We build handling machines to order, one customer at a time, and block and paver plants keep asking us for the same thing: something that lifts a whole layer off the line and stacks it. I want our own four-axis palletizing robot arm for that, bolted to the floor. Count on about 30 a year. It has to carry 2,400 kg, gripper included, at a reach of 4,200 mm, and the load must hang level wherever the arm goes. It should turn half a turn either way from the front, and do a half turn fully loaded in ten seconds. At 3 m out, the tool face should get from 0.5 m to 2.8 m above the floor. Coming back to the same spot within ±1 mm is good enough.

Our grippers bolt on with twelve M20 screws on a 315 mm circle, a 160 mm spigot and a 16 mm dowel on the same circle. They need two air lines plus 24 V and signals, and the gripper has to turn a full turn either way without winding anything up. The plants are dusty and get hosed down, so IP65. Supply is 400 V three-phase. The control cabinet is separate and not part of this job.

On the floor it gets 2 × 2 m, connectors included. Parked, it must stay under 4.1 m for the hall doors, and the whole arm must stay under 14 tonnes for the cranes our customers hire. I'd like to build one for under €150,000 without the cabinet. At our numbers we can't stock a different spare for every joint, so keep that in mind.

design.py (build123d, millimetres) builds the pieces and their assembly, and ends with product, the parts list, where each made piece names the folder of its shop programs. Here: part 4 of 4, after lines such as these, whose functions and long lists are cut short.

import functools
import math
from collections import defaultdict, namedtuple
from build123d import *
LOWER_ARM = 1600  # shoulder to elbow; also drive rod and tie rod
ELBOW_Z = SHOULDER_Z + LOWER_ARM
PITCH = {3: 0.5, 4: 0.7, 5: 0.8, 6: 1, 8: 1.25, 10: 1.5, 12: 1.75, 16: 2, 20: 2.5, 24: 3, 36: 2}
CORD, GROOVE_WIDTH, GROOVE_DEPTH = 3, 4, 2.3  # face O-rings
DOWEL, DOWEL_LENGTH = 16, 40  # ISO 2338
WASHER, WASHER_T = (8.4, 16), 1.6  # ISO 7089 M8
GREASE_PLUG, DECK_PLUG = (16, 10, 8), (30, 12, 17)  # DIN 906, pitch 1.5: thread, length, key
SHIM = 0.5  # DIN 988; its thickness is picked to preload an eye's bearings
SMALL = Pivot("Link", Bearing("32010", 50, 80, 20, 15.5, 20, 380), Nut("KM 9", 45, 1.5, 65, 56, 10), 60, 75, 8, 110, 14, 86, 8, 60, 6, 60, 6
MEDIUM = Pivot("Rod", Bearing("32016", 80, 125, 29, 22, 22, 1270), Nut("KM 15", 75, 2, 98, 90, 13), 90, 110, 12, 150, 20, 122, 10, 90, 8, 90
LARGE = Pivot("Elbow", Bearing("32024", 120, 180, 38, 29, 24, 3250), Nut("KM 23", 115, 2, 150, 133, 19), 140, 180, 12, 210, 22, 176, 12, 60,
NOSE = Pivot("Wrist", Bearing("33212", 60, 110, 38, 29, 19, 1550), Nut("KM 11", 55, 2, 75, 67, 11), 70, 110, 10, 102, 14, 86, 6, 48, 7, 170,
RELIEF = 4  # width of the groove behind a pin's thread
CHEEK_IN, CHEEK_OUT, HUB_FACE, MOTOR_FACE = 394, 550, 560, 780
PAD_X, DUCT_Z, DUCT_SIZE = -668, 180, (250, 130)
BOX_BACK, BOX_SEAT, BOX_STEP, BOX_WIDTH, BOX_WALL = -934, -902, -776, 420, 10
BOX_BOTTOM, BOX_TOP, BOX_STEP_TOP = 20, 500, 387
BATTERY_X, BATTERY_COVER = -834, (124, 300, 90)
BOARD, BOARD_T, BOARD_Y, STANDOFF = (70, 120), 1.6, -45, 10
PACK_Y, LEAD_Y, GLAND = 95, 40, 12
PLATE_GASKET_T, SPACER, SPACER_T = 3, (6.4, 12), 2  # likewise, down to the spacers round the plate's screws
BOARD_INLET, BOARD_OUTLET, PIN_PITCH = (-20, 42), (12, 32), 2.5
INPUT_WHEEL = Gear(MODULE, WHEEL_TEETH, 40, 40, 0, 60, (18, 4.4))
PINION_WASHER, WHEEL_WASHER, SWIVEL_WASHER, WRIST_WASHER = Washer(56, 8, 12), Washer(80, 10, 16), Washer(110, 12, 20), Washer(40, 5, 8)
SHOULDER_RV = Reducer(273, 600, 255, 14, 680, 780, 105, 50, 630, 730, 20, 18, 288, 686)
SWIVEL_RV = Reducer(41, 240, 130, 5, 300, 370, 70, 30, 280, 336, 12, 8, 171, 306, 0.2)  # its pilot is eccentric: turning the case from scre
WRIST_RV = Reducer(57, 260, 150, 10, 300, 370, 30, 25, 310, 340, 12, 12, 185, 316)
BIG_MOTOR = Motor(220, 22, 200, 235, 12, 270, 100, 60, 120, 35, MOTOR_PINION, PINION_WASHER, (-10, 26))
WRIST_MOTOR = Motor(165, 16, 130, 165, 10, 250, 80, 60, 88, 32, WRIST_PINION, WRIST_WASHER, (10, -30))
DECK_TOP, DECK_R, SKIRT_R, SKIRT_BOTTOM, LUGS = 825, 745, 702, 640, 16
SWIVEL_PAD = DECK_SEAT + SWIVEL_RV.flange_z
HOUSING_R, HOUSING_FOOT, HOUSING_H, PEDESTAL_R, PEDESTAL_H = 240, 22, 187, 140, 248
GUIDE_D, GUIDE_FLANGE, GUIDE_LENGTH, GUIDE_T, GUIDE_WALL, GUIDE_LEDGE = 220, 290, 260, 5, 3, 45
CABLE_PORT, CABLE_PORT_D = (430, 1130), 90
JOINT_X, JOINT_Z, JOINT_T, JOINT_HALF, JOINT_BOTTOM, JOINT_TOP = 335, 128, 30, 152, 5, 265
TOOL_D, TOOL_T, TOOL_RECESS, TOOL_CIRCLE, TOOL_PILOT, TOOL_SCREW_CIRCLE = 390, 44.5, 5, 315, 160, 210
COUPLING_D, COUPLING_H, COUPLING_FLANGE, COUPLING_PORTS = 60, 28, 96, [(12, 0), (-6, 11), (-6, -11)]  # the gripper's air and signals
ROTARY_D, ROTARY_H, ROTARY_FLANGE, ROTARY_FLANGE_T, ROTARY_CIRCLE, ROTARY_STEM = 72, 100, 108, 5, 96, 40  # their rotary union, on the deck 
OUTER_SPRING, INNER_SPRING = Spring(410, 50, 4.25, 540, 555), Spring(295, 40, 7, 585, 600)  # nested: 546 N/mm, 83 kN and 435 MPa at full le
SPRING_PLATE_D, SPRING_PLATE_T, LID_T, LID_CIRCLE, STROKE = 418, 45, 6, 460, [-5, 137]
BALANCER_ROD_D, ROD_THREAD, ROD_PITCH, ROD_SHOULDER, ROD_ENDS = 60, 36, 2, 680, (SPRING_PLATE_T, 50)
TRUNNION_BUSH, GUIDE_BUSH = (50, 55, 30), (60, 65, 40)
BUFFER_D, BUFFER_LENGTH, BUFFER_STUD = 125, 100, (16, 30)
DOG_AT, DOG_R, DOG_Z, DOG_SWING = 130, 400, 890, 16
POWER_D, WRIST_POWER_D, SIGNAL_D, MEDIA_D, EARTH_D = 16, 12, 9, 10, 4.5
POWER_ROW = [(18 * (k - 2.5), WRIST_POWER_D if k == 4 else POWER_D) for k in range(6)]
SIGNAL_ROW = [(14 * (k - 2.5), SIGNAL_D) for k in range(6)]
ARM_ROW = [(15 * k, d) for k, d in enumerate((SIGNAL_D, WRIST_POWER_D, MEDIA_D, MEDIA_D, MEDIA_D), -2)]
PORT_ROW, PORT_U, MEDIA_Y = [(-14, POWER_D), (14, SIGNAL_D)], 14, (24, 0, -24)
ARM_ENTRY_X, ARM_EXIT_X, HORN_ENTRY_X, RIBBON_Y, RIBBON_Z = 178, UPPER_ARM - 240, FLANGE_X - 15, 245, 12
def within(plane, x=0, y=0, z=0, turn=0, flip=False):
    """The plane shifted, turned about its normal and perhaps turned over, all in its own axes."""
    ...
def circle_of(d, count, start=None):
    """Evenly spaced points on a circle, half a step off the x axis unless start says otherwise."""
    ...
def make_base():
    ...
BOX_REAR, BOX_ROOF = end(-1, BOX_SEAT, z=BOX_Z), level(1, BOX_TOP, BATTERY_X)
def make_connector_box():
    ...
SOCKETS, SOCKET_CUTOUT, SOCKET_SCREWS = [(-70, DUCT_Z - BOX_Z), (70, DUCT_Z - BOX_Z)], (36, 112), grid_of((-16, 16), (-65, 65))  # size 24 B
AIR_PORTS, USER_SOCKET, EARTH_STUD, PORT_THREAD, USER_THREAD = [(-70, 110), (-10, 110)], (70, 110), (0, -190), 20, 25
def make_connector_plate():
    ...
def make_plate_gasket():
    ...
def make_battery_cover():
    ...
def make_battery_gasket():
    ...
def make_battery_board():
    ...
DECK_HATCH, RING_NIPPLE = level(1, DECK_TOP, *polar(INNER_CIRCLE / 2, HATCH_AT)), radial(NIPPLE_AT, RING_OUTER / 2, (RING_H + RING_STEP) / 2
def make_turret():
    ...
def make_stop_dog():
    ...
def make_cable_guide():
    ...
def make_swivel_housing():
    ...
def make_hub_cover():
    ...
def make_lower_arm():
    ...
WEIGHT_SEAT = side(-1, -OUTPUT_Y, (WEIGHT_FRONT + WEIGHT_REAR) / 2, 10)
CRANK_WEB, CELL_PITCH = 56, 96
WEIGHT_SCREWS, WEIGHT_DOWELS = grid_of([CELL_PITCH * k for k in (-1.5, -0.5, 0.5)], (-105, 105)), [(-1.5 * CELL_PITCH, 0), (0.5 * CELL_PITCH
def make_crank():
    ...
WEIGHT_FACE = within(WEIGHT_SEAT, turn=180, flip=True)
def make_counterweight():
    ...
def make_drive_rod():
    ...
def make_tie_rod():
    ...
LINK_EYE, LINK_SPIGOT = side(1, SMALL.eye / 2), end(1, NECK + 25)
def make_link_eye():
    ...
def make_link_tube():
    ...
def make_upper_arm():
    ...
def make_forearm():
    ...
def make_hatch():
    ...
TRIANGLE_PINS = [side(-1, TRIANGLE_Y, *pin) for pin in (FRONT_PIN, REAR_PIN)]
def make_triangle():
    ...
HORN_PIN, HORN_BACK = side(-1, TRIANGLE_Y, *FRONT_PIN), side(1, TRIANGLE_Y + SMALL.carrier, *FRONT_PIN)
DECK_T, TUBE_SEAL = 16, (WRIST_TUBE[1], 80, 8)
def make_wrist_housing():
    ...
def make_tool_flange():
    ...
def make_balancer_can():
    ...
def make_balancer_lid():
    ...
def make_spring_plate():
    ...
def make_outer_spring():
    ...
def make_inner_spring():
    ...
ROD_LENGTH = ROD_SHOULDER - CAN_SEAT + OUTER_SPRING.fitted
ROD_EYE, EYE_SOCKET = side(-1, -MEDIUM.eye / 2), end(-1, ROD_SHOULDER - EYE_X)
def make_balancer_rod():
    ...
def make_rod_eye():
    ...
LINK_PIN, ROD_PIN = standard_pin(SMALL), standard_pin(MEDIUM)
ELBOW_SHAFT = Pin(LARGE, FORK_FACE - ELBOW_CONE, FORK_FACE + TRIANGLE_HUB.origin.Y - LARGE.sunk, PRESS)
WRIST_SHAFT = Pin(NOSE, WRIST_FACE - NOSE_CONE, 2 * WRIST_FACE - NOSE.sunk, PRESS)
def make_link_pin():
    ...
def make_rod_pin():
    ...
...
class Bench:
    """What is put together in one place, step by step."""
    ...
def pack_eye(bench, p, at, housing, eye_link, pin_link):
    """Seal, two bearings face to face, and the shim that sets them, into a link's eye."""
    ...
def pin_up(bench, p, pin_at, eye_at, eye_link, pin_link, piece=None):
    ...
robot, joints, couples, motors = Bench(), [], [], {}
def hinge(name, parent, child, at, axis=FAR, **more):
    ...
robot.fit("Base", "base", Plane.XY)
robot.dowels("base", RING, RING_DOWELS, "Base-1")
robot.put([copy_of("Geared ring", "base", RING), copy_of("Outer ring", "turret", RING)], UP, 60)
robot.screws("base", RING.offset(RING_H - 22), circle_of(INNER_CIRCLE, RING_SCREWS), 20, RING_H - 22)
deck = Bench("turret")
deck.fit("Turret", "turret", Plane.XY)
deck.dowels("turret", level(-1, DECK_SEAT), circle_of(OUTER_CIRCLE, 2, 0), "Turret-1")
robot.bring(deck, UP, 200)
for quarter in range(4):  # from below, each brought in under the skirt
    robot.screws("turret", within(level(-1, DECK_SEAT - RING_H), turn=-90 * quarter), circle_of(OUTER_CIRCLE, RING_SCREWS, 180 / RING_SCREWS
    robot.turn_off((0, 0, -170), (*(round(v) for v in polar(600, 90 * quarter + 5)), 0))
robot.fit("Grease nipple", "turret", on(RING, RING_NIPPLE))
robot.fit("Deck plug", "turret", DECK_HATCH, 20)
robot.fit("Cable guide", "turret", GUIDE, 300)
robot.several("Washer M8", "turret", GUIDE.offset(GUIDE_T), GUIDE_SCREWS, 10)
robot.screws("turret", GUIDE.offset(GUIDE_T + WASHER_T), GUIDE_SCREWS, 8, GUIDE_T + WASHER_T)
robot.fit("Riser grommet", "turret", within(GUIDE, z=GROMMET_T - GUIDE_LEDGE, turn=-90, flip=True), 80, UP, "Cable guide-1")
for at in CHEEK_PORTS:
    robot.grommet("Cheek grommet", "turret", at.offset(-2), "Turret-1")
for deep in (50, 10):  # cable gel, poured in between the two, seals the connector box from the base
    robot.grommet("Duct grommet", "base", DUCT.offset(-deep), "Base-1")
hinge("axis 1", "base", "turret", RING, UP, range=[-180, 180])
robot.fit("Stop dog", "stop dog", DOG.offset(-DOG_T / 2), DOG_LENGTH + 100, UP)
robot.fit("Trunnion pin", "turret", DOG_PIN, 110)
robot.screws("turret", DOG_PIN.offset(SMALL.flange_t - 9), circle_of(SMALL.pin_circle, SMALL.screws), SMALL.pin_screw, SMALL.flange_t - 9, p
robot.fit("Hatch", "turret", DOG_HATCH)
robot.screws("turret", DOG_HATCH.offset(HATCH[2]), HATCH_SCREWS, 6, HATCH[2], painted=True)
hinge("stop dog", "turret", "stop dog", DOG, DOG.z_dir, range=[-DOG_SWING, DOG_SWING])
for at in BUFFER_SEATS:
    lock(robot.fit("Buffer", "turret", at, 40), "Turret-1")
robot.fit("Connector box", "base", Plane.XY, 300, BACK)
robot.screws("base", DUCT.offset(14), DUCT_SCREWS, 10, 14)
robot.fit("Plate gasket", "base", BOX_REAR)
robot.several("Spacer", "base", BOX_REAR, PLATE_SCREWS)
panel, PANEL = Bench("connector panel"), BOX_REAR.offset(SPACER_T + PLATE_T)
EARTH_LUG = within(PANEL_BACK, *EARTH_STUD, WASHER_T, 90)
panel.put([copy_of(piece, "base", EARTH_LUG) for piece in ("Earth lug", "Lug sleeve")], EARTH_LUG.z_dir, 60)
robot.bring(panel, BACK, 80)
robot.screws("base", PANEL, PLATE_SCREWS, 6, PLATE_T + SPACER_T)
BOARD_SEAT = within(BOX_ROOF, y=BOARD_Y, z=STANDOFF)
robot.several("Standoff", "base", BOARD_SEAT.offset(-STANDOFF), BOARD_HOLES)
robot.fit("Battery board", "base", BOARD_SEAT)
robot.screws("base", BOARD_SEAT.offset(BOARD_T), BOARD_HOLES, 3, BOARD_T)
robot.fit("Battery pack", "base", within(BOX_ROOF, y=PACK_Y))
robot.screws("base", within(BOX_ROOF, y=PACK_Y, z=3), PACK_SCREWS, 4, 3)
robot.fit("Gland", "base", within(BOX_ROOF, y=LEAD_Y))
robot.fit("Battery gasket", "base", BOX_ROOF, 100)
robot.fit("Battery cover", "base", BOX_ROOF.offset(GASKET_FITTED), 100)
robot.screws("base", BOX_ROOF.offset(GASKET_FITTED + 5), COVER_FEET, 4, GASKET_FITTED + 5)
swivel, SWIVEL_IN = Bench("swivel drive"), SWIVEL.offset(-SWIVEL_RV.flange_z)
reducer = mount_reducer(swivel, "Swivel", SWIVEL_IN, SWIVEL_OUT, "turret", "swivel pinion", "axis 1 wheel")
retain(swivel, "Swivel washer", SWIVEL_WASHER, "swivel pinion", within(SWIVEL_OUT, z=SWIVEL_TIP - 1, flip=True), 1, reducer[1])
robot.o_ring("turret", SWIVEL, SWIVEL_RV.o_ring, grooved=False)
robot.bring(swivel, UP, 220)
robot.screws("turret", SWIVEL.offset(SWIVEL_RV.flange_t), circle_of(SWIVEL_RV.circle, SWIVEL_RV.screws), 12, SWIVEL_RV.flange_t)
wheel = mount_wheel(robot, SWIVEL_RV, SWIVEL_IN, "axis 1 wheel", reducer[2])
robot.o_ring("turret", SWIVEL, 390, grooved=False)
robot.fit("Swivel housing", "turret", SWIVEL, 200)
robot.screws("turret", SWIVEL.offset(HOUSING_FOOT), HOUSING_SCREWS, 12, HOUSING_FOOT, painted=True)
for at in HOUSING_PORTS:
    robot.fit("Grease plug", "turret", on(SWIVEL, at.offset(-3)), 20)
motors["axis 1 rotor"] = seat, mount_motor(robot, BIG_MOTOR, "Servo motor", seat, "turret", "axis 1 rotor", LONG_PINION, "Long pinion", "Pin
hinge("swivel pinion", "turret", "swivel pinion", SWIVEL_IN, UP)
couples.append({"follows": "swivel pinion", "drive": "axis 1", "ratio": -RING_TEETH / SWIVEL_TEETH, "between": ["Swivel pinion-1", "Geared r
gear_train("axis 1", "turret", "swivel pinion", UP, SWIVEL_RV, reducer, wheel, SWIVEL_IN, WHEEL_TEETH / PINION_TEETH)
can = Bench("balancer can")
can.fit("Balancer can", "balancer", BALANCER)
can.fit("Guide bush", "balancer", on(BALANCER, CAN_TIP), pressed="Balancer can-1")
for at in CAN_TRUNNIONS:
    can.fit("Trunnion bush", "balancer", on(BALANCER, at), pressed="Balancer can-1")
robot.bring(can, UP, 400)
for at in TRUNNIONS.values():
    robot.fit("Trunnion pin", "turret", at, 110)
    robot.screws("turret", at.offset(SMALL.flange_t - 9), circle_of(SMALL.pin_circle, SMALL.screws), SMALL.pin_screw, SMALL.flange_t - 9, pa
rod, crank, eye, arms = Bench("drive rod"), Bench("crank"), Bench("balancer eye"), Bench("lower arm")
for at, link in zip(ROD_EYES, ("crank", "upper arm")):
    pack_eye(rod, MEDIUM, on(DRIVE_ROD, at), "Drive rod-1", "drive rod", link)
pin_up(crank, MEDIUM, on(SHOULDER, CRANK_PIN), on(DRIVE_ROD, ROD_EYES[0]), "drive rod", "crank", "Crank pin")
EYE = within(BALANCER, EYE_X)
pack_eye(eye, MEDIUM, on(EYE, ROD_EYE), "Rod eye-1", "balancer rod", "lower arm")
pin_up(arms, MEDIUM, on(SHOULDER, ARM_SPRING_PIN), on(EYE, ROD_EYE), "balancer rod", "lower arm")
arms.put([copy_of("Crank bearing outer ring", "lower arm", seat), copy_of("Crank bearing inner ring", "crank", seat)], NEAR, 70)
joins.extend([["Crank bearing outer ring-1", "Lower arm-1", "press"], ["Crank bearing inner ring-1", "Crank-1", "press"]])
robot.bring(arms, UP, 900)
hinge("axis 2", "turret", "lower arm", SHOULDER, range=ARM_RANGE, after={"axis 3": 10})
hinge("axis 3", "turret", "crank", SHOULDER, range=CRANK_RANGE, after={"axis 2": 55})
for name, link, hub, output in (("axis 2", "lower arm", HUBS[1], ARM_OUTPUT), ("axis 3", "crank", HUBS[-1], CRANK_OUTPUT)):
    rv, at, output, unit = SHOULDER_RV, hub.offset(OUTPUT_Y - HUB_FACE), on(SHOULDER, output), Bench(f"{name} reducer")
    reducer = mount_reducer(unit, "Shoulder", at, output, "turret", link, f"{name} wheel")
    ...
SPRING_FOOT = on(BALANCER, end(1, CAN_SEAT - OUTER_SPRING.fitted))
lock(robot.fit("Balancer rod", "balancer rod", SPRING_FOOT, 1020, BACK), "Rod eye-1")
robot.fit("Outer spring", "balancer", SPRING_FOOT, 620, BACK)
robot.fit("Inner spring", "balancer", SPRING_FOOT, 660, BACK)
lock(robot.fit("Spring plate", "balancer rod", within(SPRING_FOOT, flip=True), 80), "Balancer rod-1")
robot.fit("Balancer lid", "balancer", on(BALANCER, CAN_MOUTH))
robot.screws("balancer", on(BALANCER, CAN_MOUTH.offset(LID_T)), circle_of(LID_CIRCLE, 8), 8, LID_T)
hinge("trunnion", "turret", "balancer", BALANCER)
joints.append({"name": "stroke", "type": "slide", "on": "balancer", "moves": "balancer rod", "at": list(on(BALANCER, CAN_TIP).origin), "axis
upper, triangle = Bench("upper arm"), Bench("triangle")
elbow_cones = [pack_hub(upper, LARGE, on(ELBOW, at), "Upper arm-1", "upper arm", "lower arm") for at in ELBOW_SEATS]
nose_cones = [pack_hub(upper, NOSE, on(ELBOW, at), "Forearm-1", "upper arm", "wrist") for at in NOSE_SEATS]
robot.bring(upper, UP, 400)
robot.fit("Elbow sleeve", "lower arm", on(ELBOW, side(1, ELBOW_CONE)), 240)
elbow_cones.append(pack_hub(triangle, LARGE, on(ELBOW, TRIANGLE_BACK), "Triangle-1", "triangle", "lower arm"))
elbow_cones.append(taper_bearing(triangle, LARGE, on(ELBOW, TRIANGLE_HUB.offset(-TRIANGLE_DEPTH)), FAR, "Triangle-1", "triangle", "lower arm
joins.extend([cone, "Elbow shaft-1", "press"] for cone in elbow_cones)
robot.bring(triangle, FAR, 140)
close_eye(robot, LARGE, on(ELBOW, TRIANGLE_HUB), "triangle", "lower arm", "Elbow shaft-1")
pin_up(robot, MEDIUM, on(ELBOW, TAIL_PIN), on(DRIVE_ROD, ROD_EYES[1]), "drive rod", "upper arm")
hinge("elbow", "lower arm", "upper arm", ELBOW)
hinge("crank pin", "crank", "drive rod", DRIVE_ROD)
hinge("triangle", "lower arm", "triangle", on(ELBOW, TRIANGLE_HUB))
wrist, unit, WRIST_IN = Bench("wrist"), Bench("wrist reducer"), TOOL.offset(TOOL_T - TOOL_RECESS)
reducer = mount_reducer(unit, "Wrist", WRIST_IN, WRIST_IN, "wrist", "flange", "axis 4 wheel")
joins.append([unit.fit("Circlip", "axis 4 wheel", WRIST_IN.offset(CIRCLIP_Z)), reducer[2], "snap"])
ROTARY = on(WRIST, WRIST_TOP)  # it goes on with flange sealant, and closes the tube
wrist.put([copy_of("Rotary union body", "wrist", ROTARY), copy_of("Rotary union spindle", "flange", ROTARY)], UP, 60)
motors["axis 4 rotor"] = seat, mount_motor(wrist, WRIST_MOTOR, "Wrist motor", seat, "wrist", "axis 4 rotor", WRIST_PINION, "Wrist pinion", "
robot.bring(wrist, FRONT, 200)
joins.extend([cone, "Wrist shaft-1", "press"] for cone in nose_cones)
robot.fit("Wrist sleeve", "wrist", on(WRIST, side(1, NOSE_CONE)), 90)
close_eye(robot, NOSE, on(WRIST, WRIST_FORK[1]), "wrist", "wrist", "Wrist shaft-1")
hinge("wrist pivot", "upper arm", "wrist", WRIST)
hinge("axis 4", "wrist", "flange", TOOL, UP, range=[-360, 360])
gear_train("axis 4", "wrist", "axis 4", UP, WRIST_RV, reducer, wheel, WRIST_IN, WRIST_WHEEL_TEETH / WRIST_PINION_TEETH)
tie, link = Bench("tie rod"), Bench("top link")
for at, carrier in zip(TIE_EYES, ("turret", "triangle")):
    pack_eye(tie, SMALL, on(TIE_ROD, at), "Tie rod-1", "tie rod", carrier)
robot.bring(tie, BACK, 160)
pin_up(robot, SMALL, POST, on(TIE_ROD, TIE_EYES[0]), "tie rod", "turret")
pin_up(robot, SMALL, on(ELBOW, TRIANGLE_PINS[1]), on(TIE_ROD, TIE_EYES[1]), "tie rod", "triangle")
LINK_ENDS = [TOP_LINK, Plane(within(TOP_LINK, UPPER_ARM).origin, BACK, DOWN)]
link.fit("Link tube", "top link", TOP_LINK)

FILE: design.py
for frame in LINK_ENDS:
    joins.append([link.fit("Link eye", "top link", frame, 40, -frame.x_dir), "Link tube-1", "weld"])  # MAG butt weld on the spigot
for k, (frame, carrier) in enumerate(zip(LINK_ENDS, ("triangle", "wrist")), 1):
    pack_eye(link, SMALL, on(frame, LINK_EYE), f"Link eye-{k}", "top link", carrier)
robot.bring(link, FAR, 80)
pin_up(robot, SMALL, on(ELBOW, TRIANGLE_PINS[0]), on(LINK_ENDS[0], LINK_EYE), "top link", "triangle")
pin_up(robot, SMALL, on(WRIST, HORN_PIN), on(LINK_ENDS[1], LINK_EYE), "top link", "wrist")
hinge("post pin", "turret", "tie rod", TIE_ROD)
hinge("front pin", "triangle", "top link", TOP_LINK)

# Counterweight
weight = Bench("counterweight")
weight.fit("Counterweight", "crank", SHOULDER)
weight.dowels("crank", on(SHOULDER, WEIGHT_FACE), [(-x, y) for x, y in WEIGHT_DOWELS], "Counterweight-1")
robot.bring(weight, NEAR, 60)
robot.screws("crank", on(SHOULDER, within(WEIGHT_SEAT, z=-CRANK_WEB, flip=True)), [(x, -y) for x, y in WEIGHT_SCREWS], 20, CRANK_WEB)
robot.turn_off((0, 150, 0), (-700, 0, 0))


# ======== Harness ========

SOCKET_BACK, GUIDE_MOUTH = PANEL.origin.X + 26, DECK_TOP - GUIDE_LENGTH - 5


def cable(d, finish, stops):
    """A cable through stops (link, point, bend radius). A pair of links is a free bend from one to the other; radius 0 passes through the point."""
    spots, through = [Vector(stop[1]) for stop in stops], []
    for k, (link, _, r) in enumerate(stops):
        before, after = (link, link) if isinstance(link, str) else link
        into, onward = (spots[max(k, 1)] - spots[max(k, 1) - 1]).normalized(), (spots[min(k + 1, len(stops) - 1)] - spots[min(k + 1, len(stops) - 1) - 1]).normalized()
        lead = r * math.tan(math.radians(into.get_angle(onward)) / 2)
        marks = [(before, spots[k] - into * lead, into), (after, spots[k] + onward * lead, onward)] if lead > 1 else [(before, spots[k], (into + onward).normalized())]
        through += [[name, [round(v, 1) for v in spot], [round(v, 3) for v in way]] for name, spot, way in marks]
    return {"d": d, "finish": finish, "through": through}


def riser(start, y, lift, x):
    """From the back of the connector plate, through the duct, and up axis 1 in a loop that takes the twist."""
    drop = [("base", (BOX_SEAT + 62, start[1], start[2]), 40), ("base", (BOX_STEP + 20, y, lift), 60)] if start[2] != lift else []
    return [("base", start, 0), *drop, (("base", "turret"), (x, y, lift), GUIDE_MOUTH - lift)]


def plugged(link, seat, m, which, lead):
    """The straight run into a motor's power (0) or signal (1) connector."""
    mouth = within(seat, *motor_plugs(m)[which])
    return [(link, mouth.offset(-lead).origin, 75 - 25 * which), (link, mouth.origin, 0)]


def from_socket(which, k):
    """Power (0) and signal (1) cables leave their sockets one above the other; k counts from the front of the riser."""
    y, step = -SOCKETS[which][0], (POWER_ROW, SIGNAL_ROW)[which][k][0]
    return riser((SOCKET_BACK, y, DUCT_Z + step), y, DUCT_Z + step, -step), -step, y


def to_shoulder(rotor, way, which, k, port):
    start, x, y = from_socket(which, k)
    seat, (u, v), z = motors[rotor][0], port, DECK_TOP + 70 + 30 * k + 15 * which
    x_port, z_port, mouth = CABLE_PORT[0] + u, CABLE_PORT[1] + v, within(motors[rotor][0], *motor_plugs(BIG_MOTOR)[which]).origin
    out = MOTOR_FACE + 75 - 45 * which
    return [*start, ("turret", (x, y, z), 75), ("turret", (x_port, y, z), 75), ("turret", (x_port, way * 300, z), 80), ("turret", (x_port, way * (470 - 20 * which), z_port), 80), ("turret", (x_port, way * out, z_port), 75 - 25 * which),
            *plugged("turret", seat, BIG_MOTOR, which, abs(mouth.Y) - out)]


def to_swivel(which):
    start, x, y = from_socket(which, 5)
    seat, z = motors["axis 1 rotor"][0], SWIVEL_PAD + HOUSING_H + 35 + 22 * which
    mouth = within(seat, *motor_plugs(BIG_MOTOR)[which]).origin
    return [*start, ("turret", (x, y, z), 75), ("turret", (-250 - 70 * (1 - which), -200, z), 80), ("turret", (-520 - 25 * which, -400, z), 75), *plugged("turret", seat, BIG_MOTOR, which, mouth.Z - SWIVEL_PAD - PEDESTAL_H - 75)]


def along_arm(x, y, lane):
    """From the riser through the shoulder's centre, up the lower arm, over the elbow's gap, along the upper arm, and as a ribbon behind the wrist's pivot into the horn."""
    at, bend = lambda frame, u, z, v=0: within(frame, u, v + lane, z).origin, 52
    return [("turret", (x, y, 920), 120), ("turret", (x, lane, 1180), 120), ("turret", at(SHOULDER, -500, -310), 150), ("lower arm", at(SHOULDER, 0, 0), 0), ("lower arm", at(SHOULDER, 45, 300), 200), ("lower arm", at(ELBOW, 45, -190), 60),
            (("lower arm", "upper arm"), at(ELBOW, ARM_ENTRY_X, -150), 70), ("upper arm", at(ELBOW, ARM_ENTRY_X, JOINT_Z), 80), ("upper arm", at(ELBOW, 560, 106), 300),
            *[("upper arm", at(ELBOW, ARM_EXIT_X - lane, RIBBON_Z, v), bend) for v in (-20, RIBBON_Y)], ("wrist", at(WRIST, HORN_ENTRY_X + lane, RIBBON_Z, RIBBON_Y), bend)]


def harness():
    sheaths, cables = ((POWER_D, "#d8571f rubber"), (SIGNAL_D, "#c84e1c rubber")), []
    for k, (rotor, way, u) in enumerate((("axis 2 rotor A", 1, PORT_U), ("axis 3 rotor B", -1, PORT_U), ("axis 2 rotor B", 1, -PORT_U), ("axis 3 rotor A", -1, -PORT_U))):
        cables += [cable(d, finish, to_shoulder(rotor, way, which, k, (u, PORT_ROW[which][0]))) for which, (d, finish) in enumerate(sheaths)]
    cables += [cable(d, finish, to_swivel(which)) for which, (d, finish) in enumerate(sheaths)]
    for which, (lane, d) in enumerate(ARM_ROW[1::-1]):
        (start, x, y), seat = from_socket(which, 4), motors["axis 4 rotor"][0]
        mouth = within(seat, *motor_plugs(WRIST_MOTOR)[which]).origin
        cables.append(cable(d, sheaths[which][1], [*start, *along_arm(x, y, lane), ("wrist", within(WRIST, HORN_ENTRY_X + lane, -5 - 10 * which, RIBBON_Z).origin, 50),
                                                  ("wrist", (mouth.X, mouth.Y, ELBOW_Z + RIBBON_Z - 45 * which), 52 - 12 * which), ("wrist", mouth, 0)]))
    for (u, v), back, y, (lane, _), (p, q) in zip((*AIR_PORTS, USER_SOCKET), (14, 14, 10), MEDIA_Y, ARM_ROW[::-1], COUPLING_PORTS):
        start = riser(within(PANEL, u, v, -back).origin.to_tuple(), y, DUCT_Z, 0)
        cables.append(cable(MEDIA_D, "#c84e1c rubber", [*start, *along_arm(0, y, lane), ("wrist", within(WRIST, HORN_ENTRY_X + lane, q, RIBBON_Z).origin, 45), ("wrist", within(ROTARY, p, q, ROTARY_H).origin, 0)]))
        cables.append(cable(MEDIA_D, "#c84e1c rubber", [("flange", within(ROTARY, p, q, -ROTARY_STEM).origin, 0), ("flange", within(TOOL, p, q, 10 + COUPLING_H).origin, 0)]))
    board, pack = BOARD_SEAT.offset(BOARD_T), within(BOX_ROOF, y=PACK_Y - 20, z=45)
    for finish, x in (("red rubber", BOARD_INLET[0] - PIN_PITCH / 2), ("black rubber", BOARD_INLET[0] + PIN_PITCH / 2)):
        pin = within(board, x, BOARD_INLET[1])
        cables.append(cable(1.6, finish, [("base", within(pack, x).origin, 0), ("base", pin.offset(45 - STANDOFF - BOARD_T).origin, 12), ("base", pin.origin, 0)]))
    hole, y = within(BOX_ROOF, y=LEAD_Y), -SOCKETS[1][0]
    cables.append(cable(5, "grey rubber", [("base", within(board, *BOARD_OUTLET).origin, 0), ("base", within(board, *BOARD_OUTLET, 45).origin, 18), ("base", hole.offset(45 + STANDOFF + BOARD_T).origin, 18), ("base", hole.offset(-70).origin, 30),
                                          ("base", (BATTERY_X + 35, y - 40, BOX_TOP - 110), 25), ("base", (BATTERY_X + 5, y - 10, DUCT_Z + 49), 20), ("base", (SOCKET_BACK, y - 10, DUCT_Z + 49), 0)]))
    lug, y, z = on(EARTH_LUG, LUG_MOUTH).origin, -SOCKETS[0][0] - 13, DUCT_Z - 45
    cables.append(cable(EARTH_D, "#9bb52a rubber", [("base", lug, 0), *[("base", spot, 20) for spot in ((lug.X, lug.Y, z), (SOCKET_BACK + 35, lug.Y, z), (SOCKET_BACK + 35, y, z))], ("base", (SOCKET_BACK, y, z), 0)]))
    return cables

# ======== Pieces ========

ORANGE, BLACK, DARK = "#e8622a paint", "#1e1e20 paint", "#303234 paint"
RING_TERMINAL = "crimp ring terminal M8, yellow, 4-6 mm2"
IRON, ALLOY, GEAR_STEEL = "ductile iron", "alloy steel 42CrMo4", "case-hardening steel 16MnCr5"  # the alloy steel is bought quenched and tempered


def thread(male, d, pitch, low, high, x=0, y=0):
    return {"male": male, "d": d, "pitch": pitch, "from": [x, y, low], "to": [x, y, high]}


def tapping(at, d, pitch, deep):
    return {"male": False, "d": d, "pitch": pitch, "from": list(at.origin), "to": list(at.offset(-deep).origin)}


def pin_thread(pin):
    n = pin.pivot.nut
    return {"threads": [thread(True, n.thread, n.pitch, 1 - pin.nut_z, -pin.nut_z - n.height - 2)]}


def made(name, material, finish, **more):
    return {name: {"folder": name.lower().replace(" ", "_"), "material": material, "finish": finish, **more}}


def sold(name, parts, material="steel", finish="steel"):
    """A bought unit: each of its parts with its grams and perhaps its threads."""
    return {piece: {"bought": name, "material": material, "finish": finish, "grams": grams, **({"threads": threads} if threads else {})} for piece, grams, *threads in parts}


def motor_entries(name, title, m, grams):
    tap = thread(False, m.washer.screw, PITCH[m.washer.screw], motor_tip(m), motor_tip(m) + 3 * m.washer.screw)
    return sold(title, [(f"{name} frame", grams[0]), (f"{name} rotor", grams[1], tap), (f"{name} brake", grams[2]), (f"{name} encoder", grams[3])], finish=BLACK)


def input_tap(rv):
    tip = rv.wheel_z + INPUT_WHEEL.length - 1
    return thread(False, WHEEL_WASHER.screw, PITCH[WHEEL_WASHER.screw], tip, tip - 36)


pieces = {
    **made("Base", "cast iron", DARK), **made("Connector box", "aluminium A356", DARK), **made("Connector plate", "mild steel S235", DARK), **made("Battery cover", "PA12", "black plastic"),
    **made("Battery gasket", "foam", "black rubber"), **made("Plate gasket", "foam", "black rubber"), **made("Battery board", "FR4", "green"), **made("Turret", "cast iron", ORANGE), **made("Cable guide", "PA12", "black plastic"), **made("Swivel housing", "cast iron", ORANGE),
    **made("Hub cover", "cast iron", ORANGE), **made("Lower arm", IRON, ORANGE), **made("Crank", IRON, DARK), **made("Counterweight", "cast iron", DARK), **made("Drive rod", IRON, ORANGE),
    **made("Upper arm", IRON, ORANGE), **made("Forearm", IRON, ORANGE), **made("Hatch", "mild steel S235", ORANGE), **made("Triangle", IRON, ORANGE), **made("Tie rod", "structural steel S355", BLACK),
    **made("Link eye", "cast steel", BLACK), **made("Link tube", "structural steel S355", BLACK), **made("Wrist housing", IRON, ORANGE), **made("Tool flange", ALLOY, "blackened steel"),
    **made("Balancer can", IRON, BLACK), **made("Balancer lid", "mild steel S235", BLACK), **made("Outer spring", "spring steel", "blackened steel"), **made("Inner spring", "spring steel", "blackened steel"),
    **made("Duct grommet", "rubber EPDM", "black rubber"), **made("Riser grommet", "rubber EPDM", "black rubber"), **made("Arm grommet", "rubber EPDM", "black rubber"), **made("Cheek grommet", "rubber EPDM", "#d8571f rubber"),
    **made("Spring plate", "structural steel S355", "blackened steel", threads=[thread(False, ROD_THREAD, ROD_PITCH, 0, SPRING_PLATE_T)]),
    **made("Balancer rod", ALLOY, "chrome", threads=[thread(True, ROD_THREAD, ROD_PITCH, -RELIEF, -ROD_ENDS[0]), thread(True, ROD_THREAD, ROD_PITCH, ROD_LENGTH + RELIEF, ROD_LENGTH + ROD_ENDS[1])]),
    **made("Rod eye", "cast steel", BLACK, threads=[tapping(EYE_SOCKET, ROD_THREAD, ROD_PITCH, ROD_ENDS[1] + 4)]),
    **made("Link pin", ALLOY, ORANGE, **pin_thread(LINK_PIN)), **made("Rod pin", ALLOY, ORANGE, **pin_thread(ROD_PIN)), **made("Elbow shaft", ALLOY, ORANGE, **pin_thread(ELBOW_SHAFT)),
    **made("Wrist shaft", ALLOY, "#b8431c paint", **pin_thread(WRIST_SHAFT)), **made("Trunnion pin", ALLOY, ORANGE), **made("Elbow sleeve", ALLOY, "steel"), **made("Wrist sleeve", ALLOY, "steel"),
    "Crank pin": made("Rod pin", ALLOY, DARK, **pin_thread(ROD_PIN))["Rod pin"],
    **made("Link cap", "steel C45", BLACK), **made("Rod cap", "steel C45", ORANGE), **made("Elbow cap", "steel C45", ORANGE), **made("Wrist cap", "steel C45", ORANGE),
    **{k: v for name in ("Pinion washer", "Wheel washer", "Swivel washer", "Wrist washer") for k, v in made(name, "steel C45", "blackened steel").items()},
    **{k: v for name in ("Motor pinion", "Long pinion", "Input wheel", "Swivel pinion", "Wrist pinion", "Wrist wheel") for k, v in made(name, GEAR_STEEL, "steel").items()},
    **made("Stop dog", "structural steel S355", BLACK),
    **sold("stop buffer 125 x 100, solid polyurethane 95 Shore A on a steel plate, with a striking plate 16 thick, stud M16 x 30, 4.4 kJ, 265 kN", [("Buffer", 3300, thread(True, BUFFER_STUD[0], PITCH[BUFFER_STUD[0]], -BUFFER_STUD[1], 0))], "polyurethane rubber", "black rubber"),
    **sold("crossed roller slewing bearing 1350 x 1034 x 110, sealed, hardened internal gear module 6, 174 teeth", [("Geared ring", 202000), ("Outer ring", 222000, tapping(RING_NIPPLE, 6, PITCH[6], 8))], finish="blackened steel"),
    **sold("cycloidal reducer 780 frame, 273 to 1, rated 45 kN m, peak 112 kN m, sealed", [("Shoulder reducer case", 190000), ("Shoulder reducer output", 470000), ("Shoulder reducer input", 8000, input_tap(SHOULDER_RV))]),
    **sold("cycloidal reducer 370 frame, 41 to 1, rated 3.2 kN m, peak 8 kN m, splined output shaft, sealed",
           [("Swivel reducer case", 27000), ("Swivel reducer output", 42000, thread(False, 20, PITCH[20], SWIVEL_TIP, SWIVEL_TIP + 44)), ("Swivel reducer input", 5000, input_tap(SWIVEL_RV))]),
    **sold("hollow cycloidal reducer 370 frame, 57 to 1, rated 3.1 kN m, peak 7.8 kN m, thrust 35 kN, sealed",
           [("Wrist reducer case", 25000), ("Wrist reducer output", 52000, *[thread(False, 16, PITCH[16], 0, 36, *p) for p in circle_of(TOOL_SCREW_CIRCLE, 12)]), ("Wrist reducer input", 4000)]),
    **motor_entries("Servo motor", "AC servo motor 220 frame, 400 V 5.5 kW, 35 N m at 1500 rpm, peak 105 N m, 3000 rpm at most, with 24 V spring brake and absolute encoder, IP67", BIG_MOTOR, (34000, 12000, 9000, 1000)),
    **motor_entries("Wrist motor", "AC servo motor 165 frame, 400 V 2.4 kW, 15 N m at 1500 rpm, peak 45 N m, 3000 rpm at most, with 24 V spring brake and absolute encoder, IP67", WRIST_MOTOR, (15000, 5000, 4000, 600)),
    **sold("ball bearing 618/500, 500 x 620 x 56, greased and sealed to order", [("Crank bearing outer ring", 16000), ("Crank bearing inner ring", 22000)], "bearing steel 100Cr6", "ground steel"),
    **sold("PTFE-lined plain bush 50 x 55 x 30", [("Trunnion bush", 93)], "steel strip with sintered bronze and PTFE lining", "bronze"),
    **sold("PTFE-lined plain bush 60 x 65 x 40", [("Guide bush", 147)], "steel strip with sintered bronze and PTFE lining", "bronze"),
    **sold("rotary shaft seal 60 x 80 x 8, type A, nbr", [("Tube seal", 39)], "rubber", "black rubber"),
    **sold("cone-headed grease nipple M6, straight", [("Grease nipple", 3, thread(True, 6, 1, -5.5, 0))], finish="zinc steel"),
    **{k: v for name, (d, long, key), grams in (("Grease plug", GREASE_PLUG, 12), ("Deck plug", DECK_PLUG, 54))
       for k, v in sold(f"taper screw plug DIN906 M{d}x1.5, steel, hexagon socket {key}", [(name, grams, thread(True, d, 1.5, -long, 0))], finish=ORANGE).items()},
    **sold("hex lock nut M20x1.5, 24 across flats, 3 high", [("Union nut", 5, thread(False, PORT_THREAD, 1.5, 0, 3))], "brass", "nickel"),
    **sold("hex lock nut M25x1.5, 30 across flats, 3.5 high", [("Socket nut", 8, thread(False, USER_THREAD, 1.5, 0, 3.5))], "brass", "nickel"),
    **sold(RING_TERMINAL, [("Earth lug", 2.19)], "copper, tinned", "tin"), **sold(RING_TERMINAL, [("Lug sleeve", 0.19)], "pvc", "yellow plastic"),
    **sold("plain spacer ring 6.4 x 12 x 2, steel", [("Spacer", 1.3)], finish="zinc steel"),
    **sold("heavy-duty connector size 24 B, bulkhead housing with modular insert, 500 V 40 A, keyed, IP65", [("Socket", 420)], "aluminium", "grey paint"),
    **sold("bulkhead air union M20x1.5, 3/8 inch to 10 mm tube, 10 bar", [("Air union", 70, thread(True, PORT_THREAD, 1.5, -14, 0))], "brass", "nickel"),
    **sold("circular connector M23, 19 pins, panel, M25x1.5, keyed, 63 V 8 A", [("User socket", 80, thread(True, USER_THREAD, 1.5, -10, 0))], "brass", "nickel"),
    **sold("male-female hexagon standoff M3 x 10 + 6, brass", [("Standoff", 2, thread(True, 3, 0.5, -6, 0), thread(False, 3, 0.5, STANDOFF, 2))], "brass", "brass"),
    **sold("encoder backup battery pack, two lithium primary D cells, 3.6 V 38 Ah, fused, with keyed plug", [("Battery pack", 260)], "ABS", "blue plastic"),
    **sold("media coupling 60 mm, flanged, two air ports 10 bar and 19 pins 63 V 8 A, keyed", [("Tool coupling", 240)], "aluminium", "grey paint"),
    **sold("rotary union with slip ring 72 x 140, flanged, two air passages 10 bar and 19 ways 63 V, two of them 8 A, IP67", [("Rotary union body", 750), ("Rotary union spindle", 800)], "aluminium", BLACK),
    "Circlip": {"bought": "shaft circlip DIN 471 80 x 2.5, groove 76.5 x 2.65", "material": "spring steel", "finish": "blackened spring steel", "grams": 28},
    "Dowel": {"bought": f"ISO2338 {DOWEL}x{DOWEL_LENGTH}"}, "Washer M8": {"bought": "ISO7089 M8"}, "Earth nut": {"bought": "ISO4032 M8"}, "Gland": {"bought": f"GLAND M{GLAND}"},
    **{name: {"bought": f"ORING {name.split()[-1]}x{CORD}"} for name in places if name.startswith("O ring")},
    **{name: {"bought": "ISO4762 " + name.split()[-1], "finish": ORANGE if name.startswith("Painted") else "blackened steel"} for name in places if "screw" in name.lower()},
}
for p in (SMALL, NOSE, MEDIUM, LARGE):
    b, n = p.bearing, p.nut
    pieces |= sold(f"taper roller bearing {b.name}, {b.bore} x {b.outer} x {b.width}", [(f"{p.name} bearing cup", b.grams // 3), (f"{p.name} bearing cone", b.grams - b.grams // 3)], "bearing steel 100Cr6", "ground steel")
    pieces |= sold(f"rotary shaft seal {p.seat} x {p.seal} x {p.seal_width}, type A, nbr", [(f"{p.name} seal", p.seat * p.seal_width // 12)], "rubber", "black rubber")
    pieces |= sold(f"bearing nut DIN 981 {n.name}, M{n.thread}x{n.pitch}", [(f"{p.name} nut", round((n.outer ** 2 - n.thread ** 2) * n.height / 180), thread(False, n.thread, n.pitch, 0, n.height))])
    if p.shim:
        pieces |= sold(f"shim ring {p.shim} x {b.outer} x {SHIM}, steel, DIN 988", [(f"{p.name} shim", round((b.outer ** 2 - p.shim ** 2) / 325))])


def copies(name, shape):
    return [place * shape for place in places[name]]


if __name__ == "__main__":
    assembly = Compound(children=[
        *copies("Base", make_base()),  # Base
        *copies("Turret", make_turret()),  # Turret
        *copies("Cable guide", make_cable_guide()),  # Cable guide
        *copies("Riser grommet", make_riser_grommet()),  # Riser grommet
        *copies("Cheek grommet", make_cheek_grommet()),  # Cheek grommet
        *copies("Duct grommet", make_duct_grommet()),  # Duct grommet
        *copies("Connector box", make_connector_box()),  # Connector box
        *copies("Plate gasket", make_plate_gasket()),  # Plate gasket
        *copies("Connector plate", make_connector_plate()),  # Connector plate
        *copies("Battery board", make_battery_board()),  # Battery board
        *copies("Battery gasket", make_battery_gasket()),  # Battery gasket
        *copies("Battery cover", make_battery_cover()),  # Battery cover
        *copies("Swivel pinion", make_swivel_pinion()),  # Swivel pinion
        *copies("Swivel washer", make_swivel_washer()),  # Swivel washer
        *copies("Input wheel", make_input_wheel()),  # Input wheel
        *copies("Wheel washer", make_wheel_washer()),  # Wheel washer
        *copies("Swivel housing", make_swivel_housing()),  # Swivel housing
        *copies("Long pinion", make_long_pinion()),  # Long pinion
        *copies("Pinion washer", make_pinion_washer()),  # Pinion washer
        *copies("Balancer can", make_balancer_can()),  # Balancer can
        *copies("Trunnion pin", make_trunnion_pin()),  # Trunnion pin
        *copies("Drive rod", make_drive_rod()),  # Drive rod
        *copies("Crank", make_crank()),  # Crank
        *copies("Crank pin", make_rod_pin()),  # Crank pin
        *copies("Rod cap", make_rod_cap()),  # Rod cap
        *copies("Rod eye", make_rod_eye()),  # Rod eye
        *copies("Lower arm", make_lower_arm()),  # Lower arm
        *copies("Rod pin", make_rod_pin()),  # Rod pin
        *copies("Hub cover", make_hub_cover()),  # Hub cover
        *copies("Motor pinion", make_motor_pinion()),  # Motor pinion
        *copies("Balancer rod", make_balancer_rod()),  # Balancer rod
        *copies("Outer spring", make_outer_spring()),  # Outer spring
        *copies("Inner spring", make_inner_spring()),  # Inner spring
        *copies("Spring plate", make_spring_plate()),  # Spring plate
        *copies("Balancer lid", make_balancer_lid()),  # Balancer lid
        *copies("Upper arm", make_upper_arm()),  # Upper arm
        *copies("Forearm", make_forearm()),  # Forearm
        *copies("Hatch", make_hatch()),  # Hatch
        *copies("Arm grommet", make_arm_grommet()),  # Arm grommet
        *copies("Elbow shaft", make_elbow_shaft()),  # Elbow shaft
        *copies("Elbow sleeve", make_elbow_sleeve()),  # Elbow sleeve
        *copies("Triangle", make_triangle()),  # Triangle
        *copies("Elbow cap", make_elbow_cap()),  # Elbow cap
        *copies("Wrist housing", make_wrist_housing()),  # Wrist housing
        *copies("Wrist wheel", make_wrist_wheel()),  # Wrist wheel
        *copies("Tool flange", make_tool_flange()),  # Tool flange
        *copies("Wrist pinion", make_wrist_pinion()),  # Wrist pinion
        *copies("Wrist washer", make_wrist_washer()),  # Wrist washer
        *copies("Wrist shaft", make_wrist_shaft()),  # Wrist shaft
        *copies("Wrist sleeve", make_wrist_sleeve()),  # Wrist sleeve
        *copies("Wrist cap", make_wrist_cap()),  # Wrist cap
        *copies("Tie rod", make_tie_rod()),  # Tie rod
        *copies("Link pin", make_link_pin()),  # Link pin

        *copies("Link cap", make_link_cap()),  # Link cap
        *copies("Link tube", make_link_tube()),  # Link tube
        *copies("Link eye", make_link_eye()),  # Link eye
        *copies("Counterweight", make_counterweight()),  # Counterweight
        *copies("Stop dog", make_stop_dog()),  # Stop dog
        *copies("Buffer", make_buffer()),  # Buffer
        *copies("Dowel", make_dowel()),  # Dowel
        *copies("Geared ring", make_geared_ring()),  # Geared ring
        *copies("Outer ring", make_outer_ring()),  # Outer ring
        *copies("Grease nipple", fitting(6, 5.5, 7, 3, 6.5, 10.5)),  # Grease nipple
        *copies("Deck plug", taper_plug(*DECK_PLUG)),  # Deck plug
        *copies("Washer M8", flat_ring(*WASHER, WASHER_T)),  # Washer M8
        *copies("Spacer", flat_ring(*SPACER, SPACER_T)),  # Spacer
        *copies("Socket", make_socket()),  # Socket
        *copies("Air union", fitting(PORT_THREAD, 14, 24, 8, 21, 24, 10)),  # Air union
        *copies("Union nut", hexagon_nut(PORT_THREAD, 24, 3)),  # Union nut
        *copies("User socket", fitting(USER_THREAD, 10, 30, 6, 23, 26, 12)),  # User socket
        *copies("Socket nut", hexagon_nut(USER_THREAD, 30, 3.5)),  # Socket nut
        *copies("Earth lug", make_ring_terminal_terminal()),  # Earth lug
        *copies("Lug sleeve", make_ring_terminal_sleeve()),  # Lug sleeve
        *copies("Earth nut", hexagon_nut(8, 13, 6.8)),  # Earth nut
        *copies("Standoff", fitting(3, 6, 5.5, STANDOFF, 0, 0, 3)),  # Standoff
        *copies("Battery pack", make_battery_pack()),  # Battery pack
        *copies("Gland", fitting(GLAND, 8, 15, 5.5, 16.7, 22, 5.2)),  # Gland
        *copies("Swivel reducer case", reducer_case(SWIVEL_RV)),  # Swivel reducer case
        *copies("Swivel reducer output", make_swivel_output()),  # Swivel reducer output
        *copies("Swivel reducer input", reducer_input(SWIVEL_RV)),  # Swivel reducer input
        *copies("Grease plug", taper_plug(*GREASE_PLUG)),  # Grease plug
        *copies("Servo motor frame", motor_frame(BIG_MOTOR)),  # Servo motor frame
        *copies("Servo motor rotor", motor_rotor(BIG_MOTOR)),  # Servo motor rotor
        *copies("Servo motor brake", motor_brake(BIG_MOTOR)),  # Servo motor brake
        *copies("Servo motor encoder", motor_encoder(BIG_MOTOR)),  # Servo motor encoder
        *copies("Guide bush", bush(*GUIDE_BUSH)),  # Guide bush
        *copies("Trunnion bush", bush(*TRUNNION_BUSH)),  # Trunnion bush
        *copies("Rod seal", shaft_seal(MEDIUM.seat, MEDIUM.seal, MEDIUM.seal_width)),  # Rod seal
        *copies("Rod bearing cup", bearing_cup(MEDIUM.bearing)),  # Rod bearing cup
        *copies("Rod bearing cone", bearing_cone(MEDIUM.bearing)),  # Rod bearing cone
        *copies("Rod shim", flat_ring(MEDIUM.shim, MEDIUM.bearing.outer - 0.2, SHIM)),  # Rod shim
        *copies("Rod nut", lock_nut(MEDIUM.nut)),  # Rod nut
        *copies("Crank bearing outer ring", crank_bearing_ring(outer=True)),  # Crank bearing outer ring
        *copies("Crank bearing inner ring", crank_bearing_ring(outer=False)),  # Crank bearing inner ring
        *copies("Shoulder reducer case", reducer_case(SHOULDER_RV)),  # Shoulder reducer case
        *copies("Shoulder reducer output", make_shoulder_output()),  # Shoulder reducer output
        *copies("Shoulder reducer input", reducer_input(SHOULDER_RV)),  # Shoulder reducer input
        *copies("Elbow bearing cup", bearing_cup(LARGE.bearing)),  # Elbow bearing cup
        *copies("Elbow bearing cone", bearing_cone(LARGE.bearing)),  # Elbow bearing cone
        *copies("Elbow seal", shaft_seal(LARGE.seat, LARGE.seal, LARGE.seal_width)),  # Elbow seal
        *copies("Wrist bearing cup", bearing_cup(NOSE.bearing)),  # Wrist bearing cup
        *copies("Wrist bearing cone", bearing_cone(NOSE.bearing)),  # Wrist bearing cone
        *copies("Wrist seal", shaft_seal(NOSE.seat, NOSE.seal, NOSE.seal_width)),  # Wrist seal
        *copies("Elbow nut", lock_nut(LARGE.nut)),  # Elbow nut
        *copies("Tube seal", shaft_seal(*TUBE_SEAL)),  # Tube seal
        *copies("Wrist reducer case", reducer_case(WRIST_RV)),  # Wrist reducer case
        *copies("Wrist reducer output", make_wrist_output()),  # Wrist reducer output
        *copies("Wrist reducer input", make_wrist_input()),  # Wrist reducer input
        *copies("Circlip", make_circlip()),  # Circlip
        *copies("Tool coupling", make_tool_coupling()),  # Tool coupling
        *copies("Rotary union body", make_rotary_body()),  # Rotary union body
        *copies("Rotary union spindle", make_rotary_spindle()),  # Rotary union spindle
        *copies("Wrist motor frame", motor_frame(WRIST_MOTOR)),  # Wrist motor frame
        *copies("Wrist motor rotor", motor_rotor(WRIST_MOTOR)),  # Wrist motor rotor
        *copies("Wrist motor brake", motor_brake(WRIST_MOTOR)),  # Wrist motor brake
        *copies("Wrist motor encoder", motor_encoder(WRIST_MOTOR)),  # Wrist motor encoder
        *copies("Wrist nut", lock_nut(NOSE.nut)),  # Wrist nut
        *copies("Link seal", shaft_seal(SMALL.seat, SMALL.seal, SMALL.seal_width)),  # Link seal
        *copies("Link bearing cup", bearing_cup(SMALL.bearing)),  # Link bearing cup
        *copies("Link bearing cone", bearing_cone(SMALL.bearing)),  # Link bearing cone
        *copies("Link shim", flat_ring(SMALL.shim, SMALL.bearing.outer - 0.2, SHIM)),  # Link shim
        *copies("Link nut", lock_nut(SMALL.nut)),  # Link nut
        *copies("O ring 136", o_ring(136)),  # O ring 136
        *copies("O ring 206", o_ring(206)),  # O ring 206
        *copies("O ring 306", o_ring(306)),  # O ring 306
        *copies("O ring 316", o_ring(316)),  # O ring 316
        *copies("O ring 390", o_ring(390)),  # O ring 390
        *copies("O ring 686", o_ring(686)),  # O ring 686
        *copies("O ring 810", o_ring(810)),  # O ring 810
        *copies("Screw M3x6", cap_screw(3, 6)),  # Screw M3x6
        *copies("Screw M4x10", cap_screw(4, 10)),  # Screw M4x10
        *copies("Screw M4x16", cap_screw(4, 16)),  # Screw M4x16
        *copies("Screw M5x12", cap_screw(5, 12)),  # Screw M5x12
        *copies("Painted screw M6x12", cap_screw(6, 12)),  # Painted screw M6x12
        *copies("Screw M6x16", cap_screw(6, 16)),  # Screw M6x16
        *copies("Painted screw M6x16", cap_screw(6, 16)),  # Painted screw M6x16
        *copies("Screw M8x20", cap_screw(8, 20)),  # Screw M8x20
        *copies("Painted screw M8x20", cap_screw(8, 20)),  # Painted screw M8x20
        *copies("Screw M8x25", cap_screw(8, 25)),  # Screw M8x25
        *copies("Screw M10x25", cap_screw(10, 25)),  # Screw M10x25
        *copies("Painted screw M10x25", cap_screw(10, 25)),  # Painted screw M10x25
        *copies("Screw M10x30", cap_screw(10, 30)),  # Screw M10x30
        *copies("Painted screw M10x30", cap_screw(10, 30)),  # Painted screw M10x30
        *copies("Painted screw M12x30", cap_screw(12, 30)),  # Painted screw M12x30
        *copies("Screw M12x30", cap_screw(12, 30)),  # Screw M12x30
        *copies("Painted screw M12x40", cap_screw(12, 40)),  # Painted screw M12x40
        *copies("Screw M12x40", cap_screw(12, 40)),  # Screw M12x40
        *copies("Screw M12x50", cap_screw(12, 50)),  # Screw M12x50
        *copies("Screw M12x65", cap_screw(12, 65)),  # Screw M12x65
        *copies("Screw M16x40", cap_screw(16, 40)),  # Screw M16x40
        *copies("Screw M16x55", cap_screw(16, 55)),  # Screw M16x55
        *copies("Painted screw M16x55", cap_screw(16, 55)),  # Painted screw M16x55
        *copies("Screw M20x45", cap_screw(20, 45)),  # Screw M20x45
        *copies("Screw M20x80", cap_screw(20, 80)),  # Screw M20x80
        *copies("Screw M20x90", cap_screw(20, 90)),  # Screw M20x90
        *copies("Screw M20x110", cap_screw(20, 110)),  # Screw M20x110
        *copies("Screw M20x130", cap_screw(20, 130)),  # Screw M20x130
        *copies("Screw M20x260", cap_screw(20, 260)),  # Screw M20x260
    ])

    product = {
        "name": "Four-axis palletizing robot, 2400 kg",
        "yearly": 30,
        "pieces": pieces,
        "bodies": dict(bodies),
        "joins": joins,
        "joints": joints,
        "loops": [{"between": ["drive rod", "upper arm"], "at": list(DRIVE_ROD.offset(LOWER_ARM).origin), "axis": FAR},
                  {"between": ["tie rod", "triangle"], "at": list(TIE_ROD.offset(LOWER_ARM).origin), "axis": FAR},
                  {"between": ["top link", "wrist"], "at": list(LINK_ENDS[1].origin), "axis": FAR},
                  {"between": ["balancer rod", "lower arm"], "at": list(EYE.origin), "axis": FAR}],
        "couples": couples,
        "followers": [{"joint": "stop dog", "between": ["Stop dog-1", "Base-1"], "pushed": True}],
        "stops": [{"joint": "stop dog", "at": way * DOG_SWING, "between": ["Stop dog-1", "Turret-1"]} for way in (-1, 1)],
        "springs": [{"copy": copy, "from": ["balancer rod", list(SPRING_FOOT.origin)], "to": ["balancer", list(SPRING_FOOT.offset(s.fitted).origin)]} for copy, s in (("Outer spring-1", OUTER_SPRING), ("Inner spring-1", INNER_SPRING))],
        # 35 N m x 713 on axis 1, 2 x 35 N m x 819 on axes 2 and 3, 15 N m x 266 on axis 4, each at 72 to 80% and within its reducer's rating
        # At full lean weight and payload ask 58 kN m of axis 2, of which the balancer gives 16; axis 3 holds 28 beyond its counterweight
        # Full speed in half a second takes another 33 kN m on these two and 2 on axis 4; in one second, 30 on axis 1
        # Axes 2 and 3 have two motors each; "by" names the first
        "drives": [{"joint": "axis 1", "by": motors["axis 1 rotor"][1][:2], "rated": 18000, "peak": 45000, "speed": 25, "brake": True},
                   {"joint": "axis 2", "by": motors["axis 2 rotor A"][1][:2], "rated": 45000, "peak": 110000, "speed": 22, "brake": True},
                   {"joint": "axis 3", "by": motors["axis 3 rotor A"][1][:2], "rated": 45000, "peak": 110000, "speed": 22, "brake": True},
                   {"joint": "axis 4", "by": motors["axis 4 rotor"][1][:2], "rated": 3000, "peak": 7500, "speed": 67, "brake": True}],
        "tools": [{"on": "Tool flange-1", "at": list(TOOL.origin), "payload_kg": 2400}],
        # Rails, all from the cabinet through the two sockets on the connector plate:
        #   400 V three-phase from six servo drives: 17 A rated and 50 A peak to each large motor (6 mm2), 7 A and 21 A to the wrist motor (2.5 mm2)
        #   24 V, 1.5 A to each brake, from the safety board's contactors, on a pair in that motor's power cable
        #   5 V, 0.15 A to each encoder, with its serial pair and the winding's thermistor, in that motor's signal cable
        #   3.6 V, 1 mA from the battery pack through the battery board and the signal socket to the six encoders
        #   24 V, 8 A and two air lines for the gripper, through a rotary union and the hollow wrist
        #   earth: a core in each power cable to that motor's frame, and 6 mm2 from the power socket to the plate's own stud
        # Fuses, earth leakage protection and the emergency stop are in the cabinet; the stop takes the drives' torque off and drops all brakes.
        # The links are unguarded, as the robot works in a fenced cell whose gates are in the stop circuit.
        "cables": harness(),
        "order": robot.steps,
        "show": [{"move": {"axis 1": -90, "axis 2": 30, "axis 3": 35, "axis 4": 90}, "seconds": 1.5}, {"move": {"axis 2": 42, "axis 3": 68}, "seconds": 1}, {"move": {"axis 2": 8, "axis 3": 15}, "seconds": 1.2},
                 {"move": {"axis 1": 90, "axis 4": -90}, "seconds": 2}, {"move": {"axis 2": 62, "axis 3": 48}, "seconds": 1.3}, {"move": {"axis 1": 0, "axis 2": 0, "axis 3": 0, "axis 4": 0}, "seconds": 1.5}],
        "carries": [{"on": ["Tool flange-1"], "newtons": 23500}],
        "stands": False,
        "mounted": ["Base-1"],
        "spec": {"grams": 12590000, "size": [None, None, 3683], "volts": 400, "ip": 65, "mates": [["Tool flange-1", f"PCD {TOOL_CIRCLE}"]]},
    }
